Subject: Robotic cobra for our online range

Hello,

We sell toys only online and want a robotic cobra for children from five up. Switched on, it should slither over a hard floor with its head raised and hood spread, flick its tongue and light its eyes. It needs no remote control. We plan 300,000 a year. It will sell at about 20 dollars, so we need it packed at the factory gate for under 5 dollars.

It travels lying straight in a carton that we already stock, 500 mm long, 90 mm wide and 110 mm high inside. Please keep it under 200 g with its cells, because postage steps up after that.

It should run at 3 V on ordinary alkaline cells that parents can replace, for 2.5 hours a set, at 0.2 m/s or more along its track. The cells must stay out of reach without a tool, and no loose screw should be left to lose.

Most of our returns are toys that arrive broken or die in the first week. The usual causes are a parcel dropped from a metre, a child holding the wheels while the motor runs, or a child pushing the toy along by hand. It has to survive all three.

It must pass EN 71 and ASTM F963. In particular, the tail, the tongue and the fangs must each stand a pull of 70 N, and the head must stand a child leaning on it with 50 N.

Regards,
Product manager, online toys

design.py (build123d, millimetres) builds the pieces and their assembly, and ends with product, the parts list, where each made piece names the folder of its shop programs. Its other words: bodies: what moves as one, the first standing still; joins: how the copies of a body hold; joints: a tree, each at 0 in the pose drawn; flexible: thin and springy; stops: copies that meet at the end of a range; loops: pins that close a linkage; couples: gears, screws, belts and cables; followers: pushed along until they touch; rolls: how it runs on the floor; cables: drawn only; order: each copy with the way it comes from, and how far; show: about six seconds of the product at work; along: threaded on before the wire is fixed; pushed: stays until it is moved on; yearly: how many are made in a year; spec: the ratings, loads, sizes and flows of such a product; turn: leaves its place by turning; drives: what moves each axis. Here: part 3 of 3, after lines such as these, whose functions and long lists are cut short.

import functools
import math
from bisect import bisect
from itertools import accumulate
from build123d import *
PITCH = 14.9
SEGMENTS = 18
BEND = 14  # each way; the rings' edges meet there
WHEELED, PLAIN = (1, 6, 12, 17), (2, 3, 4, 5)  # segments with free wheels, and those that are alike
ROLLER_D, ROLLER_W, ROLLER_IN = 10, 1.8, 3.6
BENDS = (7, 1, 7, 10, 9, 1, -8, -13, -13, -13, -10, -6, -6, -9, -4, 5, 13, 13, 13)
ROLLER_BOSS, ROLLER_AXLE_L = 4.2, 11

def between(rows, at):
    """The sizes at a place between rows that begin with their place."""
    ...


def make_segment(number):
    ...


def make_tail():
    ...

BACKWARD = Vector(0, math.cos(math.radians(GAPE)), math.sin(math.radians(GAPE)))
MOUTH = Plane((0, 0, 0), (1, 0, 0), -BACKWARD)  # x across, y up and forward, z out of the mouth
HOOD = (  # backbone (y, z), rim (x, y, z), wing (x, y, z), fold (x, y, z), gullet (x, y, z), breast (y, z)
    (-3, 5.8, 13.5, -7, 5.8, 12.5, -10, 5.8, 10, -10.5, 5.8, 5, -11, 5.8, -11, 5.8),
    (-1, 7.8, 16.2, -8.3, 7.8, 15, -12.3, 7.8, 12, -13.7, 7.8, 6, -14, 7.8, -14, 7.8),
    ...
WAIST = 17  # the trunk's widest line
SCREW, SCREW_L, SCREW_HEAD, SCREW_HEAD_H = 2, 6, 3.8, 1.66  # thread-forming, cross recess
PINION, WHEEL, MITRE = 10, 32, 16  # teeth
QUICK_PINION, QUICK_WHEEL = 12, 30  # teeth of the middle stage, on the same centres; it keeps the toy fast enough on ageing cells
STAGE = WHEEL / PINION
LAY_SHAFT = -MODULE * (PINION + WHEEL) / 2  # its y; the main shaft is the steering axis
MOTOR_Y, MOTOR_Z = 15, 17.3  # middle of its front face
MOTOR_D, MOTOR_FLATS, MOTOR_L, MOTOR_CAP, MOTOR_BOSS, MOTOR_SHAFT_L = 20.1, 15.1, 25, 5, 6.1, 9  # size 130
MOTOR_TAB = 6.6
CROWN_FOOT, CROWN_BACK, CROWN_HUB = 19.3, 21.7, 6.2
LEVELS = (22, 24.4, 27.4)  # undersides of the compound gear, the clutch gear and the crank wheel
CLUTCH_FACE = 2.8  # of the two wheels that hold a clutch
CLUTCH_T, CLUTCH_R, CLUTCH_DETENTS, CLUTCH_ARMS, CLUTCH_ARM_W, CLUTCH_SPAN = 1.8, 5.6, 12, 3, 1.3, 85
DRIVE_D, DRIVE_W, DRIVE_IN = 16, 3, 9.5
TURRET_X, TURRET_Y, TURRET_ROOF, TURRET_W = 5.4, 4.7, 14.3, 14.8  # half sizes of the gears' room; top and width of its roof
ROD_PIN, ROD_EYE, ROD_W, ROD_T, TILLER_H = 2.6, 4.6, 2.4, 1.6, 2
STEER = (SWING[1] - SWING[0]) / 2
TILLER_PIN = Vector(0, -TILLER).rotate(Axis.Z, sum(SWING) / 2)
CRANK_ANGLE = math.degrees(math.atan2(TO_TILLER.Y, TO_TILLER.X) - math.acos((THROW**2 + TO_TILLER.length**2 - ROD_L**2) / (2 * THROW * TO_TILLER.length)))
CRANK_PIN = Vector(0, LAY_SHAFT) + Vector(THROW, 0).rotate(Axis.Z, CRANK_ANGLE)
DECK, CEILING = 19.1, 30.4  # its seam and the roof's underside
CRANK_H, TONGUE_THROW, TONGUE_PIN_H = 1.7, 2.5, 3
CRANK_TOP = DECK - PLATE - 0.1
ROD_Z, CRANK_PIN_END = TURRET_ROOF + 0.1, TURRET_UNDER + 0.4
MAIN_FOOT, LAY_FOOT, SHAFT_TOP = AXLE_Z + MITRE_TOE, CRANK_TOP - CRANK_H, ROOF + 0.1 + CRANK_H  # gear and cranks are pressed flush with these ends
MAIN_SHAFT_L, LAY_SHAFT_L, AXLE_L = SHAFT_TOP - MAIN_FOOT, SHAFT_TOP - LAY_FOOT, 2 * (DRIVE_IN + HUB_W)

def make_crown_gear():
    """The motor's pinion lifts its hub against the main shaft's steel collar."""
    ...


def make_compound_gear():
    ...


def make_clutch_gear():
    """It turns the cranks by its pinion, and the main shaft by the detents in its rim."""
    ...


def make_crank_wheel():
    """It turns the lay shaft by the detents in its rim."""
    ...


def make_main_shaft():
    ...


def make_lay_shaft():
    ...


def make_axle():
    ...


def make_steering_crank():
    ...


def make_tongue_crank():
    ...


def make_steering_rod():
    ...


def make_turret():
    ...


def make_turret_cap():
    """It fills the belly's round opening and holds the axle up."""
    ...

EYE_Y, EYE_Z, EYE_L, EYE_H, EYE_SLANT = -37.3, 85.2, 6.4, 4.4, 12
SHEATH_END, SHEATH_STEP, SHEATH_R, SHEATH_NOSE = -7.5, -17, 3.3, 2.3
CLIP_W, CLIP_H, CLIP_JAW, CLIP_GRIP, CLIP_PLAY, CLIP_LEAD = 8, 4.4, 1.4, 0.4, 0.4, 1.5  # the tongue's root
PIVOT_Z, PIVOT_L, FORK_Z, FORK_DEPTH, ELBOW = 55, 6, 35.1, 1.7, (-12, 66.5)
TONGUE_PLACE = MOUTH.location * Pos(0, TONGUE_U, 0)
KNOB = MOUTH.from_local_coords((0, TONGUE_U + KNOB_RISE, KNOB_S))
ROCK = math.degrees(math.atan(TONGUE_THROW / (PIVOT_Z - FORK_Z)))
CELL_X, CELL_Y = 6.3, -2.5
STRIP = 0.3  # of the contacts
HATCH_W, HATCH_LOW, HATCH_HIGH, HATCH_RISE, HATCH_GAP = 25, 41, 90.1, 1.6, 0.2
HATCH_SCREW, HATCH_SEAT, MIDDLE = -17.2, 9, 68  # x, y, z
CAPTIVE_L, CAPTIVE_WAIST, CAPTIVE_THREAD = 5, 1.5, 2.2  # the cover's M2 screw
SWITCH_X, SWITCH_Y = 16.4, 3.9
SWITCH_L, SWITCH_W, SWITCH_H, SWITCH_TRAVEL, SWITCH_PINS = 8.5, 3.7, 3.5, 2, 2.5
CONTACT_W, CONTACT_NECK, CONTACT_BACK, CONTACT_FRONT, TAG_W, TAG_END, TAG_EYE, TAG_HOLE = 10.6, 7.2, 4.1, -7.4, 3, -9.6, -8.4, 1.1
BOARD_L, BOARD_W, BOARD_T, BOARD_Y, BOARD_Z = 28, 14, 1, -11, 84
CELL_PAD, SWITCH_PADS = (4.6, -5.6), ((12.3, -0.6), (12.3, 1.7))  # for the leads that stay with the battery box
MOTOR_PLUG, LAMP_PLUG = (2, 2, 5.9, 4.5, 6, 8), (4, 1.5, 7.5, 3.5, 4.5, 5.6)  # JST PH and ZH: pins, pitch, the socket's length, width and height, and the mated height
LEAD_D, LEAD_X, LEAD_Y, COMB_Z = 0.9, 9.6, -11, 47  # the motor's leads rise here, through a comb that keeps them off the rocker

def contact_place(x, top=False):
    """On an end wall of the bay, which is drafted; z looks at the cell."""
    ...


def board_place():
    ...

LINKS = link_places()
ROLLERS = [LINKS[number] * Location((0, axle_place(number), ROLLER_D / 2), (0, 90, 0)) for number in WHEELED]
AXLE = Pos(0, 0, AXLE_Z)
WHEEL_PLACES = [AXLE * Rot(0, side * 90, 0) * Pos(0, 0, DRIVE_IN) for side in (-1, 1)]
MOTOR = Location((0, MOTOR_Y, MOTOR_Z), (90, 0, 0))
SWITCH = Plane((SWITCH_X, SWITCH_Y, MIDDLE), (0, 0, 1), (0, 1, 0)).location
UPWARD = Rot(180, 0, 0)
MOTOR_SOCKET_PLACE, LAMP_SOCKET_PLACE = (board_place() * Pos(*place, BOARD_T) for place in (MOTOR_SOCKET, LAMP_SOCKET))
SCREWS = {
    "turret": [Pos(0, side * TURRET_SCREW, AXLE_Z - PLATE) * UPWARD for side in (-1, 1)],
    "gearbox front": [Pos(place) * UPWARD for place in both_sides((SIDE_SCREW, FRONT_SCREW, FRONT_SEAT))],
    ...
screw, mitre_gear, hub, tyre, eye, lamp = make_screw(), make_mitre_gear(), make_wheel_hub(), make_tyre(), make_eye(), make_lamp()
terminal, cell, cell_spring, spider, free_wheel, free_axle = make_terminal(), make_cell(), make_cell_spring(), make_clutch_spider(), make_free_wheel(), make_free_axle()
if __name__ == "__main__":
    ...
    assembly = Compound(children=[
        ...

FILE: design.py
        Pos(0, 0, MOTOR_Z) * make_crown_gear(),  # Crown gear-1
        Pos(0, LAY_SHAFT, LEVELS[0]) * make_compound_gear(),  # Compound gear-1
        Pos(0, 0, LEVELS[1]) * spider,  # Clutch spider-1
        Pos(0, LAY_SHAFT, LEVELS[2] + CLUTCH_FACE) * UPWARD * spider,  # Clutch spider-2
        Pos(0, 0, LEVELS[1]) * make_clutch_gear(),  # Clutch gear-1
        Pos(0, LAY_SHAFT, LEVELS[2] + CLUTCH_FACE) * UPWARD * make_crank_wheel(),  # Crank wheel-1
        Pos(0, 0, MAIN_FOOT) * make_main_shaft(),  # Main shaft-1
        Pos(0, LAY_SHAFT, LAY_FOOT) * make_lay_shaft(),  # Lay shaft-1
        Pos(0, LAY_SHAFT, CRANK_TOP) * Rot(0, 0, CRANK_ANGLE) * UPWARD * make_steering_crank(),  # Steering crank-1
        Pos(0, LAY_SHAFT, SHAFT_TOP - CRANK_H) * Rot(0, 0, 90) * make_tongue_crank(),  # Tongue crank-1
        Plane(CRANK_PIN + Vector(0, 0, ROD_Z), TILLER_PIN - CRANK_PIN).location * make_steering_rod(),  # Steering rod-1
        Location() * make_turret(),  # Turret-1
        Location() * make_turret_cap(),  # Turret cap-1
        AXLE * mitre_gear,  # Mitre gear-1
        AXLE * Rot(0, 90, 180 / MITRE) * mitre_gear,  # Mitre gear-2
        AXLE * Rot(0, 90, 0) * Pos(0, 0, -AXLE_L / 2) * make_axle(),  # Axle-1
        *[place * hub for place in WHEEL_PLACES],  # Wheel hub
        *[place * tyre for place in WHEEL_PLACES],  # Tyre
        *[place * screw for places in SCREWS.values() for place in places],  # Screw
        LINKS[1] * make_segment(1),  # Segment 1-1
        *[LINKS[number] * make_segment(2) for number in PLAIN],  # Segment 2
        LINKS[6] * make_segment(6),  # Segment 6-1
        LINKS[7] * make_segment(7),  # Segment 7-1
        LINKS[8] * make_segment(8),  # Segment 8-1
        LINKS[9] * make_segment(9),  # Segment 9-1
        LINKS[10] * make_segment(10),  # Segment 10-1
        LINKS[11] * make_segment(11),  # Segment 11-1
        LINKS[12] * make_segment(12),  # Segment 12-1
        LINKS[13] * make_segment(13),  # Segment 13-1
        LINKS[14] * make_segment(14),  # Segment 14-1
        LINKS[15] * make_segment(15),  # Segment 15-1
        LINKS[16] * make_segment(16),  # Segment 16-1
        LINKS[17] * make_segment(17),  # Segment 17-1
        LINKS[18] * make_segment(18),  # Segment 18-1
        LINKS[19] * make_tail(),  # Tail-1
        *[place * turn * Pos(0, 0, -ROLLER_IN - ROLLER_W / 2) * free_wheel for place in ROLLERS for turn in (Location(), UPWARD)],  # Free wheel
        *[place * Pos(0, 0, -ROLLER_AXLE_L / 2) * free_axle for place in ROLLERS],  # Free axle
    ])


def xyz(vector):
    return [round(v, 3) for v in Vector(vector)]


def link_copy(number):
    """The copy that is the link of this number; 0 is the head."""
    return "Back shell-1" if number == 0 else "Tail-1" if number > SEGMENTS else f"Segment 2-{number - 1}" if number in PLAIN else f"Segment {number}-1"


def link_body(number):
    return "head" if number == 0 else "tail" if number > SEGMENTS else f"segment {number}"


def free_wheels(pair):
    return [f"Free wheel-{2 * pair - 1}", f"Free wheel-{2 * pair}"]


def screws(use):
    first = sum(len(SCREWS[name]) for name in list(SCREWS)[:list(SCREWS).index(use)])
    return [f"Screw-{first + k + 1}" for k in range(len(SCREWS[use]))]


def made(name, material, finish, **more):
    return {name: {"folder": name.lower().replace(" ", "_"), "material": material, "finish": finish, **more}}


def hinge(name, on, moves, at, axis, **more):
    return {"name": name, "type": "hinge", "on": on, "moves": moves, "at": xyz(at), "axis": xyz(axis), **more}


def put(copies, way, travel):
    return {"put": [copies] if isinstance(copies, str) else copies, "from": xyz(way), "travel": travel}


def group(name, first, *steps):
    return {"group": name, "steps": [{"put": [first]}, *steps]}


def lead(colour, *points):
    return {"d": LEAD_D, "finish": f"{colour} plastic", "through": [["head", xyz(point), xyz(way)] for point, way in points]}


def pad(x, y, side=BOARD_T):
    return (board_place() * Pos(x, y, side)).position


def pin(place, plug, number):
    """Where a lead leaves its plug; the pins count from the left."""
    pins, pitch, *_, mated = plug
    return (place * Pos((number - (pins + 1) / 2) * pitch, 0, mated)).position


def looped(side, way):
    """A lamp lead's way. Its spare turns let the face lie 70 off the head while it is plugged in."""
    radius, end = LOOP_R + (1 - way) * LEAD_D * 0.7, pin(LAMP_SOCKET_PLACE, LAMP_PLUG, 2.5 + side * (1 - way / 2))
    turns = [(Vector(side * (LOOP_X - k * LEAD_D * 0.3), *LOOP) + Vector(0, 0, -radius).rotate(Axis.X, 90 * k), Vector(BACK).rotate(Axis.X, 90 * k)) for k in range(4 * LOOPS + 1)]
    return [((side * LOOP_X, EYE_Y + 0.25, EYE_Z + way * 1.25), BACK), *turns, (end, BACK)]


def leads(side):
    """The cell's, the motor's and one lamp's leads on a side. Plus is on the right, and the motor's crosses behind the rocker to its plug."""
    colour, cell = ("red" if side > 0 else "black"), side * CELL_X
    tag, plug = (contact_place(cell) * Pos(0, TAG_EYE, STRIP)).position, pin(MOTOR_SOCKET_PLACE, MOTOR_PLUG, 1 + (side > 0))
    crossing = [((LEAD_X, -9.6, 67), UP), ((CELL_X - 2, -10.2, 73.5), LEFT), ((1 - CELL_X, -10.2, 73.5), LEFT)]
    rise = crossing if side > 0 else [((-8, -10.5, 63), UP), ((-9.3, -12.5, 70.3), (-0.3, -0.6, 0.7))]
    return [
        lead(colour, (tag, UP), ((cell, LEAD_Y, COMB_Z), UP), ((cell, LEAD_Y, 60), UP), ((side * CELL_PAD[0], -15, 75.3), UP), (pad(side * CELL_PAD[0], CELL_PAD[1]), BACK)),
        lead(colour, ((side * MOTOR_TAB, MOTOR_Y + MOTOR_L + 2, MOTOR_Z + 1), (side * 0.3, 0.2, 1)), ((side * 8.7, 38.5, 23.6), FRONT), ((side * 8.7, 28.5, 23.6), FRONT),
             ((side * 8.3, 20, 27), FRONT), ((side * 5, 10, 29.8), (0, -1, 0.45)), ((side * 6.5, -2, 33.8), (side * 0.3, -1, 0.3)), ((side * LEAD_X, LEAD_Y, 41), UP),
             ((side * LEAD_X, LEAD_Y, COMB_Z + 1), UP), *rise, (plug + (0, 0, -6), FRONT), (plug + (0, -3, -3), UP), (plug, BACK)),
        *[lead(shade, *looped(side, way)) for way, shade in ((1, "green"), (-1, "white"))],
    ]


def slither(quarter):
    """A wave runs down the towed body once for each turn of the cranks, and fades toward the tail."""
    heading = [between(WAVE, number)[0] * math.sin(2 * math.pi * (quarter / 4 - number / WAVE_LINKS)) for number in range(len(BENDS) + 1)]
    bends = {f"hinge {number}": round(heading[number] - heading[number - 1] - bend, 1) for number, bend in enumerate(BENDS, 1)}
    turned = quarter * 90 * STAGE
    trailing = {f"free wheels {k}": round(turned * DRIVE_D / ROLLER_D) for k in PAIRS[1:]}
    return {"move": {"drive": round(turned), **bends, **trailing}, "seconds": 0.45, "steady": True}


UP, DOWN, BACK, FRONT, RIGHT, LEFT = (0, 0, 1), (0, 0, -1), (0, 1, 0), (0, -1, 0), (1, 0, 0), (-1, 0, 0)
OVER_JAW = MOUTH.y_dir
ORANGE, PEACH, RED, WHITE = "#f58220 plastic", "#fab496 plastic", "#d7192d plastic", "#f2f0e8 plastic"
ACETAL, STEEL, SPRING = "acetal (POM)", "cold-heading steel C10C", "stainless spring steel 301"
PAIRS = range(1, len(WHEELED) + 1)
WAVE = ((0, 0), (2, 13), (7, 12), (13, 4), (19, 2))  # a link's number, and how far it swings at full speed
WAVE_LINKS = round(math.pi * DRIVE_D * STAGE / PITCH)
LOOP_X, LOOP, LOOP_R, LOOPS = 4.7, (-27, 88.5), 3.6, 3  # start, middle (y, z), radius and number of the lamp leads' spare turns
MOTOR_NAME, SWITCH_NAME = "small brushed DC motor 130, 3 V, 12000 rpm, knurled shaft", "slide switch SPDT, 8.5 x 3.7, 2 mm travel, lever 3"
STROKE = 2 * (KNOB - Vector(0, LAY_SHAFT, PIVOT_Z)).rotate(Axis.X, -ROCK).dot(OVER_JAW) * math.sin(math.radians(ROCK)) - CLIP_PLAY

product = {
    "name": "Slithering toy",
    "yearly": 300000,
    "pieces": {
        **made("Back shell", "ABS", ORANGE), **made("Front shell", "ABS", ORANGE), **made("Throat panel", "ABS", PEACH), **made("Belly plate", "ABS", ORANGE),
        **made("Eye", "PC", "#5cc228 plastic"),  # translucent
        **made("Mouth liner", "ABS", RED), **made("Sheath", "ABS", RED), **made("Palate", "ABS", RED),
        **made("Fangs", "TPU", "white plastic"), **made("Tongue", "TPU", RED), **made("Rocker", "PA6", WHITE),
        **made("Battery box", "ABS", ORANGE), **made("Battery cover", "ABS", ORANGE), **made("Switch cap", "ABS", ORANGE), **made("Cell spring", "spring steel", "nickel"),
        **made("Terminal", SPRING, "nickel", flexible=True), **made("Bridge contact", SPRING, "nickel", flexible=True), **made("Board", "FR4", "green"),
        **made("Gear case", "PA6", ORANGE), **made("Gear cover", "PA6", ORANGE),
        **made("Motor pinion", ACETAL, WHITE), **made("Crown gear", "PA6", WHITE), **made("Compound gear", ACETAL, WHITE), **made("Clutch gear", "PA6", WHITE),
        **made("Clutch spider", ACETAL, WHITE), **made("Crank wheel", ACETAL, WHITE), **made("Mitre gear", ACETAL, WHITE),
        **made("Main shaft", STEEL, "nickel"), **made("Lay shaft", STEEL, "nickel"), **made("Axle", STEEL, "nickel"), **made("Pivot pin", STEEL, "nickel"),
        **made("Steering crank", ACETAL, WHITE), **made("Tongue crank", ACETAL, WHITE), **made("Steering rod", "PA6", WHITE),
        **made("Turret", ACETAL, ORANGE), **made("Turret cap", ACETAL, ORANGE), **made("Wheel hub", ACETAL, ORANGE), **made("Tyre", "TPE", ORANGE),
        **{name: piece for number in range(1, SEGMENTS + 1) if number not in PLAIN[1:] for name, piece in made(f"Segment {number}", "ABS", ORANGE).items()},
        **made("Tail", "ABS", ORANGE), **made("Free wheel", ACETAL, ORANGE), **made("Free axle", STEEL, "nickel"),
        "Motor": {"bought": MOTOR_NAME, "finish": "zinc steel", "grams": 16.6},
        "Motor shaft": {"bought": MOTOR_NAME, "finish": "steel", "grams": 0.27},
        "Switch": {"bought": SWITCH_NAME, "finish": "zinc steel", "grams": 0.24},
        "Switch lever": {"bought": SWITCH_NAME, "finish": "black plastic", "grams": 0.04},
        "Lamp": {"bought": "LED 3"},
        "Cell": {"bought": "CELL AAA", "grams": 11.5},  # alkaline
        "Screw": {"bought": "TAPPING 2x6"},
        "Captive screw": {"bought": "captive pan head screw M2 x 5, waist 1.5, cross recess", "finish": "nickel", "material": "steel", "grams": 0.2,
                          "threads": [{"male": True, "d": SCREW, "pitch": 0.4, "from": [0, 0, CAPTIVE_THREAD - CAPTIVE_L], "to": [0, 0, -CAPTIVE_L]}]},
        "Retaining washer": {"bought": "retaining washer for M2, 1.6 x 4 x 0.4", "finish": "white plastic", "material": "LDPE", "grams": 0.004, "flexible": True},
        "Nut": {"bought": "ISO4032 M2"},
        "Motor socket": {"bought": "socket JST B2B-PH-K-S, 2 pins, 2 A", "finish": WHITE, "grams": 0.1},
        "Motor plug": {"bought": "plug JST PHR-2 with crimp contacts, 2 A", "finish": WHITE, "grams": 0.1},
        "Lamp socket": {"bought": "socket JST B4B-ZR, 4 pins, 1 A", "finish": WHITE, "grams": 0.1},
        "Lamp plug": {"bought": "plug JST ZHR-4 with crimp contacts, 1 A", "finish": WHITE, "grams": 0.1},
    },

    "bodies": {
        "head": ["Back shell-1"],
        "turret": ["Turret-1", "Turret cap-1", *screws("turret")],
        "axle": ["Axle-1", "Mitre gear-2", "Wheel hub-1", "Wheel hub-2", "Tyre-1", "Tyre-2"],
        "main shaft": ["Main shaft-1", "Mitre gear-1", "Clutch spider-1"],
        "clutch gear": ["Clutch gear-1"],
        "compound gear": ["Compound gear-1"],
        "crown gear": ["Crown gear-1"],
        "rotor": ["Motor shaft-1", "Motor pinion-1"],
        "cranks": ["Lay shaft-1", "Clutch spider-2", "Crank wheel-1", "Steering crank-1", "Tongue crank-1"],  # the crank wheel slips on its spider when the turret is held
        "rod": ["Steering rod-1"],
        "rocker": ["Rocker-1"],
        "tongue": ["Tongue-1"],
        "lever": ["Switch lever-1", "Switch cap-1"],
        **{link_body(number): [link_copy(number)] for number in LINKS},
        **{f"free wheels {k}": [f"Free axle-{k}", *free_wheels(k)] for k in PAIRS},
    },
    "joins": [
        *[[shaft, seated, "press"] for shaft, seats in (
            ("Motor shaft-1", ["Motor pinion-1"]), ("Main shaft-1", ["Mitre gear-1", "Clutch spider-1"]), ("Lay shaft-1", ["Steering crank-1", "Clutch spider-2", "Tongue crank-1"]),
            ("Axle-1", ["Mitre gear-2", "Wheel hub-1", "Wheel hub-2"]), ("Wheel hub-1", ["Tyre-1"]), ("Wheel hub-2", ["Tyre-2"]),
            ("Switch lever-1", ["Switch cap-1"]), ("Motor socket-1", ["Motor plug-1"]), ("Lamp socket-1", ["Lamp plug-1"]),
            ("Battery box-1", ["Pivot pin-1", "Switch-1", "Terminal-1", "Terminal-2", "Bridge contact-1"])) for seated in seats],  # the tyres also sit on a rib, and the contacts hook by barbs
        *[[a, b, "glue"] for a, b in (
            ("Throat panel-1", "Front shell-1"), ("Mouth liner-1", "Front shell-1"), ("Sheath-1", "Mouth liner-1"), ("Palate-1", "Mouth liner-1"),
            ("Palate-1", "Front shell-1"), ("Fangs-1", "Palate-1"), ("Eye-1", "Front shell-1"), ("Eye-2", "Front shell-1"), ("Lamp-1", "Eye-1"), ("Lamp-2", "Eye-2"))],
        *[[a, b, "solder"] for a, b in (("Cell spring-1", "Terminal-1"), ("Cell spring-2", "Bridge contact-1"), ("Motor socket-1", "Board-1"), ("Lamp socket-1", "Board-1"))],
        ["Segment 1-1", "Gear case-1", "snap"], ["Segment 1-1", "Gear cover-1", "snap"],  # one snap: each half has one peg, and keeps the ring on the other's
        *[[link_copy(number), link_copy(number - 1), "snap"] for number in LINKS if number > 1],
        *[[f"Free axle-{k}", wheel, "press"] for k in PAIRS for wheel in free_wheels(k)],
    ],
    "joints": [
        hinge("steering", "head", "turret", (0, 0, DECK), UP, range=[-round(STEER, 2), round(STEER, 2)]),
        hinge("wheels", "turret", "axle", AXLE.position, RIGHT),
        hinge("main shaft", "turret", "main shaft", (0, 0, TURRET_ROOF), UP),
        hinge("drive", "head", "clutch gear", (0, 0, LEVELS[2]), DOWN),
        hinge("compound gear", "head", "compound gear", (0, LAY_SHAFT, LEVELS[0]), UP),
        hinge("crown gear", "head", "crown gear", (0, 0, CROWN_BACK), UP),
        hinge("motor", "head", "rotor", MOTOR.position, BACK),
        hinge("cranks", "head", "cranks", (0, LAY_SHAFT, DECK), UP),
        hinge("rod", "cranks", "rod", CRANK_PIN + Vector(0, 0, ROD_Z), UP),
        hinge("rocker", "head", "rocker", (0, LAY_SHAFT, PIVOT_Z), RIGHT, range=[-round(2 * ROCK, 1), 0]),
        {"name": "tongue", "type": "slide", "on": "head", "moves": "tongue", "at": xyz((TONGUE_PLACE * Pos(0, 0, SHEATH_STEP - 7)).position), "axis": xyz(-BACKWARD), "range": [-round(STROKE, 1), 0]},
        {"name": "switch", "type": "slide", "on": "head", "moves": "lever", "at": xyz(SWITCH.position), "axis": xyz(UP), "range": [0, SWITCH_TRAVEL]},
        *[hinge(f"hinge {number}", link_body(number - 1), link_body(number), place.position + Vector(0, 0, WAIST), UP, range=[-BEND - bend, BEND - bend])
          for (number, place), bend in zip(LINKS.items(), BENDS)],
        *[hinge(f"free wheels {k}", link_body(number), f"free wheels {k}", place.position, place.z_axis.direction) for k, number, place in zip(PAIRS, WHEELED, ROLLERS)],
    ],
    "stops": [{"joint": f"hinge {number}", "at": way * BEND - bend, "between": [link_copy(number), link_copy(number - 1)]} for number, bend in enumerate(BENDS, 1) for way in (-1, 1)],
    "loops": [
        {"between": ["rod", "turret"], "at": xyz(TILLER_PIN + Vector(0, 0, ROD_Z + ROD_T / 2)), "axis": xyz(UP)},
        {"between": ["clutch gear", "main shaft"], "at": [CLUTCH_R, 0, LEVELS[1] + CLUTCH_T / 2], "axis": xyz(UP)},  # no pin: a nose in its detent, which slips when the wheels are held
    ],
    "followers": [{"joint": "rocker", "between": ["Rocker-1", "Tongue crank-1"], "pushed": True}, {"joint": "tongue", "between": ["Tongue-1", "Rocker-1"], "pushed": True}],
    "couples": [
        {"follows": "wheels", "drive": "main shaft", "ratio": -1, "between": ["Mitre gear-2", "Mitre gear-1"]},
        {"follows": "cranks", "drive": "drive", "ratio": 1 / STAGE, "between": ["Crank wheel-1", "Clutch gear-1"]},
        {"follows": "compound gear", "drive": "drive", "ratio": STAGE, "between": ["Compound gear-1", "Clutch gear-1"]},
        {"follows": "crown gear", "drive": "compound gear", "ratio": -QUICK_WHEEL / QUICK_PINION, "between": ["Crown gear-1", "Compound gear-1"]},
        {"follows": "motor", "drive": "crown gear", "ratio": -STAGE, "between": ["Motor pinion-1", "Crown gear-1"]},
    ],
    # One motor works all three axes: 25.6 to 1 to the wheels, 82 to 1 to the cranks of steering and tongue. All gears and bearings are greased.
    # The peak is the wheel clutch's slip, at 0.9 A; the motor would stall at 42 mN m and 1.4 A. The rated torque takes 0.5 A.
    "drives": [{"joint": "drive", "by": ["Motor-1", "Motor shaft-1"], "rated": 0.0117, "peak": 0.025, "speed": 2110}],
    "rolls": {"along": xyz(FRONT), "wheels": [["wheels", "Tyre-1", "Tyre-2"], ["free wheels 1", *free_wheels(1)]], "driven_by": "wheels"},  # the three pairs behind roll too, each along its own segment
    # Supply: one rail, 3 V from two AAA cells in series; 0.45 A running. Terminals -> J1 -> resettable fuse F1 (holds 0.5 A, trips at 1 A) -> Q2 (AO3401A), which blocks reversed cells.
    # Motor: plug J2, switched on its low side by Q1 (AO3400A, 5 A), with D1 and C1 across it. Eye lamps: plug J3, 10 mA each through R2 and R3, also switched by Q1.
    # Stop: the slide switch SW1 feeds Q1's gate, and R1 holds it off. There are no brakes, encoders or sensors. All leads are 28 AWG and cross no joint.
    "cables": [
        *leads(-1), *leads(1),
        *[lead("yellow", ((SWITCH_X, SWITCH_Y - 3.2, MIDDLE + k * SWITCH_PINS), FRONT), ((12.4 + 1.1 * k, -6.5 + 1.2 * k, 73 + k), (-0.2, 0, 1)), (pad(*place, 0), FRONT)) for k, place in enumerate(SWITCH_PADS)],
    ],
    "order": [
        group("wheel clutch", "Main shaft-1", put("Clutch spider-1", UP, 12), put("Clutch gear-1", UP, 12)),
        group("crank clutch", "Lay shaft-1", put("Clutch spider-2", DOWN, 18), put("Crank wheel-1", DOWN, 18)),
        {"group": "motor", "steps": [{"put": ["Motor-1", "Motor shaft-1"]}, put("Motor pinion-1", FRONT, 10)]},
        group("left wheel", "Wheel hub-1", put("Tyre-1", LEFT, 8)),
        group("right wheel", "Wheel hub-2", put("Tyre-2", RIGHT, 8)),
        group("axle", "Axle-1", put("Mitre gear-2", RIGHT, 15), put("@left wheel", LEFT, 8), put("@right wheel", RIGHT, 8)),
        # The drive is stacked upside down in its cover. Each press on a shaft is backed on that shaft's other end.
        group("drive", "Gear cover-1", *[put(piece, DOWN, 30) for piece in ("@crank clutch", "@wheel clutch", "Compound gear-1", "Crown gear-1", "@motor", "Gear case-1")],
              put(screws("gearbox front"), DOWN, 20), put(screws("gearbox rear"), UP, 15), put("Steering crank-1", DOWN, 15), put("Tongue crank-1", UP, 10),
              *[put(piece, DOWN, 20) for piece in ("Steering rod-1", "Turret-1", "Mitre gear-1", "@axle", "Turret cap-1", screws("turret"))]),
        group("minus terminal", "Terminal-1", put("Cell spring-1", UP, 5)),
        group("bridge", "Bridge contact-1", put("Cell spring-2", DOWN, 5)),
        group("board", "Board-1", put(["Motor socket-1", "Lamp socket-1"], FRONT, 8)),
        {"group": "switch", "steps": [{"put": ["Switch-1", "Switch lever-1"]}, put("Switch cap-1", BACK, 6)]},
        group("battery box", "Battery box-1", put("Nut-1", LEFT, 8), *[put(piece, BACK, 30) for piece in ("@minus terminal", "Terminal-2", "@bridge", "@switch")],
              put("@board", FRONT, 20), put(screws("board"), FRONT, 25)),
        group("mouth", "Mouth liner-1", put("Tongue-1", OVER_JAW, 20), put("Sheath-1", OVER_JAW, 20), put("Palate-1", UP, 10), put("Fangs-1", UP, 15)),
        group("left eye", "Eye-1", put("Lamp-1", RIGHT, 10)),
        group("right eye", "Eye-2", put("Lamp-2", LEFT, 10)),
        group("face", "Front shell-1", put("Throat panel-1", -BACKWARD, 60), put("@mouth", BACKWARD, 100),
              {"put": ["@left eye"], "path": [[3, 0, 0], [0, 0, 25]]}, {"put": ["@right eye"], "path": [[-3, 0, 0], [0, 0, 25]]}),
        {"put": ["Back shell-1"]},
        {"put": ["@battery box"], "path": [[0, -4, 0], xyz(-BACKWARD * 80)]}, put(screws("box"), -BACKWARD, 30),
        {"put": ["@drive"], "path": [xyz(-BACKWARD * 12), [0, 0, -40]]}, put(screws("ears"), -BACKWARD, 30),
        put("Belly plate-1", DOWN, 20), put(screws("belly"), DOWN, 15),
        {"put": ["Rocker-1"], "path": [[0, 0, 2], [0, -25, 0], xyz(-BACKWARD * 40)]}, put("Pivot pin-1", RIGHT, 45),
        {"put": ["Motor plug-1", "Lamp plug-1"], "path": [[0, -6, 0], xyz(-BACKWARD * 60)]},
        put("@face", -BACKWARD, 70), put(screws("shells"), BACKWARD, 25),
        put(["Cell-1", "Cell-2"], BACK, 30), put("Retaining washer-1", BACK, 10),
        {**put("Battery cover-1", BACK, 20), "turn": {"at": [HATCH_W / 2, HOOD[8][0] - 0.5, MIDDLE], "axis": xyz(DOWN), "angle": 6}}, put("Captive screw-1", BACK, 15),
        *[put(link_copy(number), place.y_axis.direction, 20) for number, place in LINKS.items()],
        *[step for k, place in zip(PAIRS, ROLLERS) for step in (put(free_wheels(k), DOWN, 15), put(f"Free axle-{k}", place.z_axis.direction, 25))],
    ],
    "show": [{"move": {"switch": SWITCH_TRAVEL}, "seconds": 0.3}, {"light": True, "seconds": 0.3}, *[slither(quarter) for quarter in range(1, 13)]],
    "spec": {
        "grams": 170,  # an estimate, with the cells and without the packaging
        "volts": 3,
        "run_hours": 2.5,
        "loads": [  # a child leans on the hood, and pulls at the tail, the tongue and the fangs as in the toy standards' tension test
            {"on": "Back shell-1", "newtons": 50, "way": xyz(DOWN), "at": [0, *HOOD[11][:2]]},
            {"on": "Tail-1", "newtons": 70, "way": xyz(LINKS[SEGMENTS + 1].y_axis.direction)},
            {"on": "Tongue-1", "newtons": 70, "way": xyz(-BACKWARD), "at": xyz((TONGUE_PLACE * Pos(0, 0, SHEATH_END + 2)).position)},
            {"on": "Fangs-1", "newtons": 70, "way": xyz(DOWN)},
        ],
    },
}
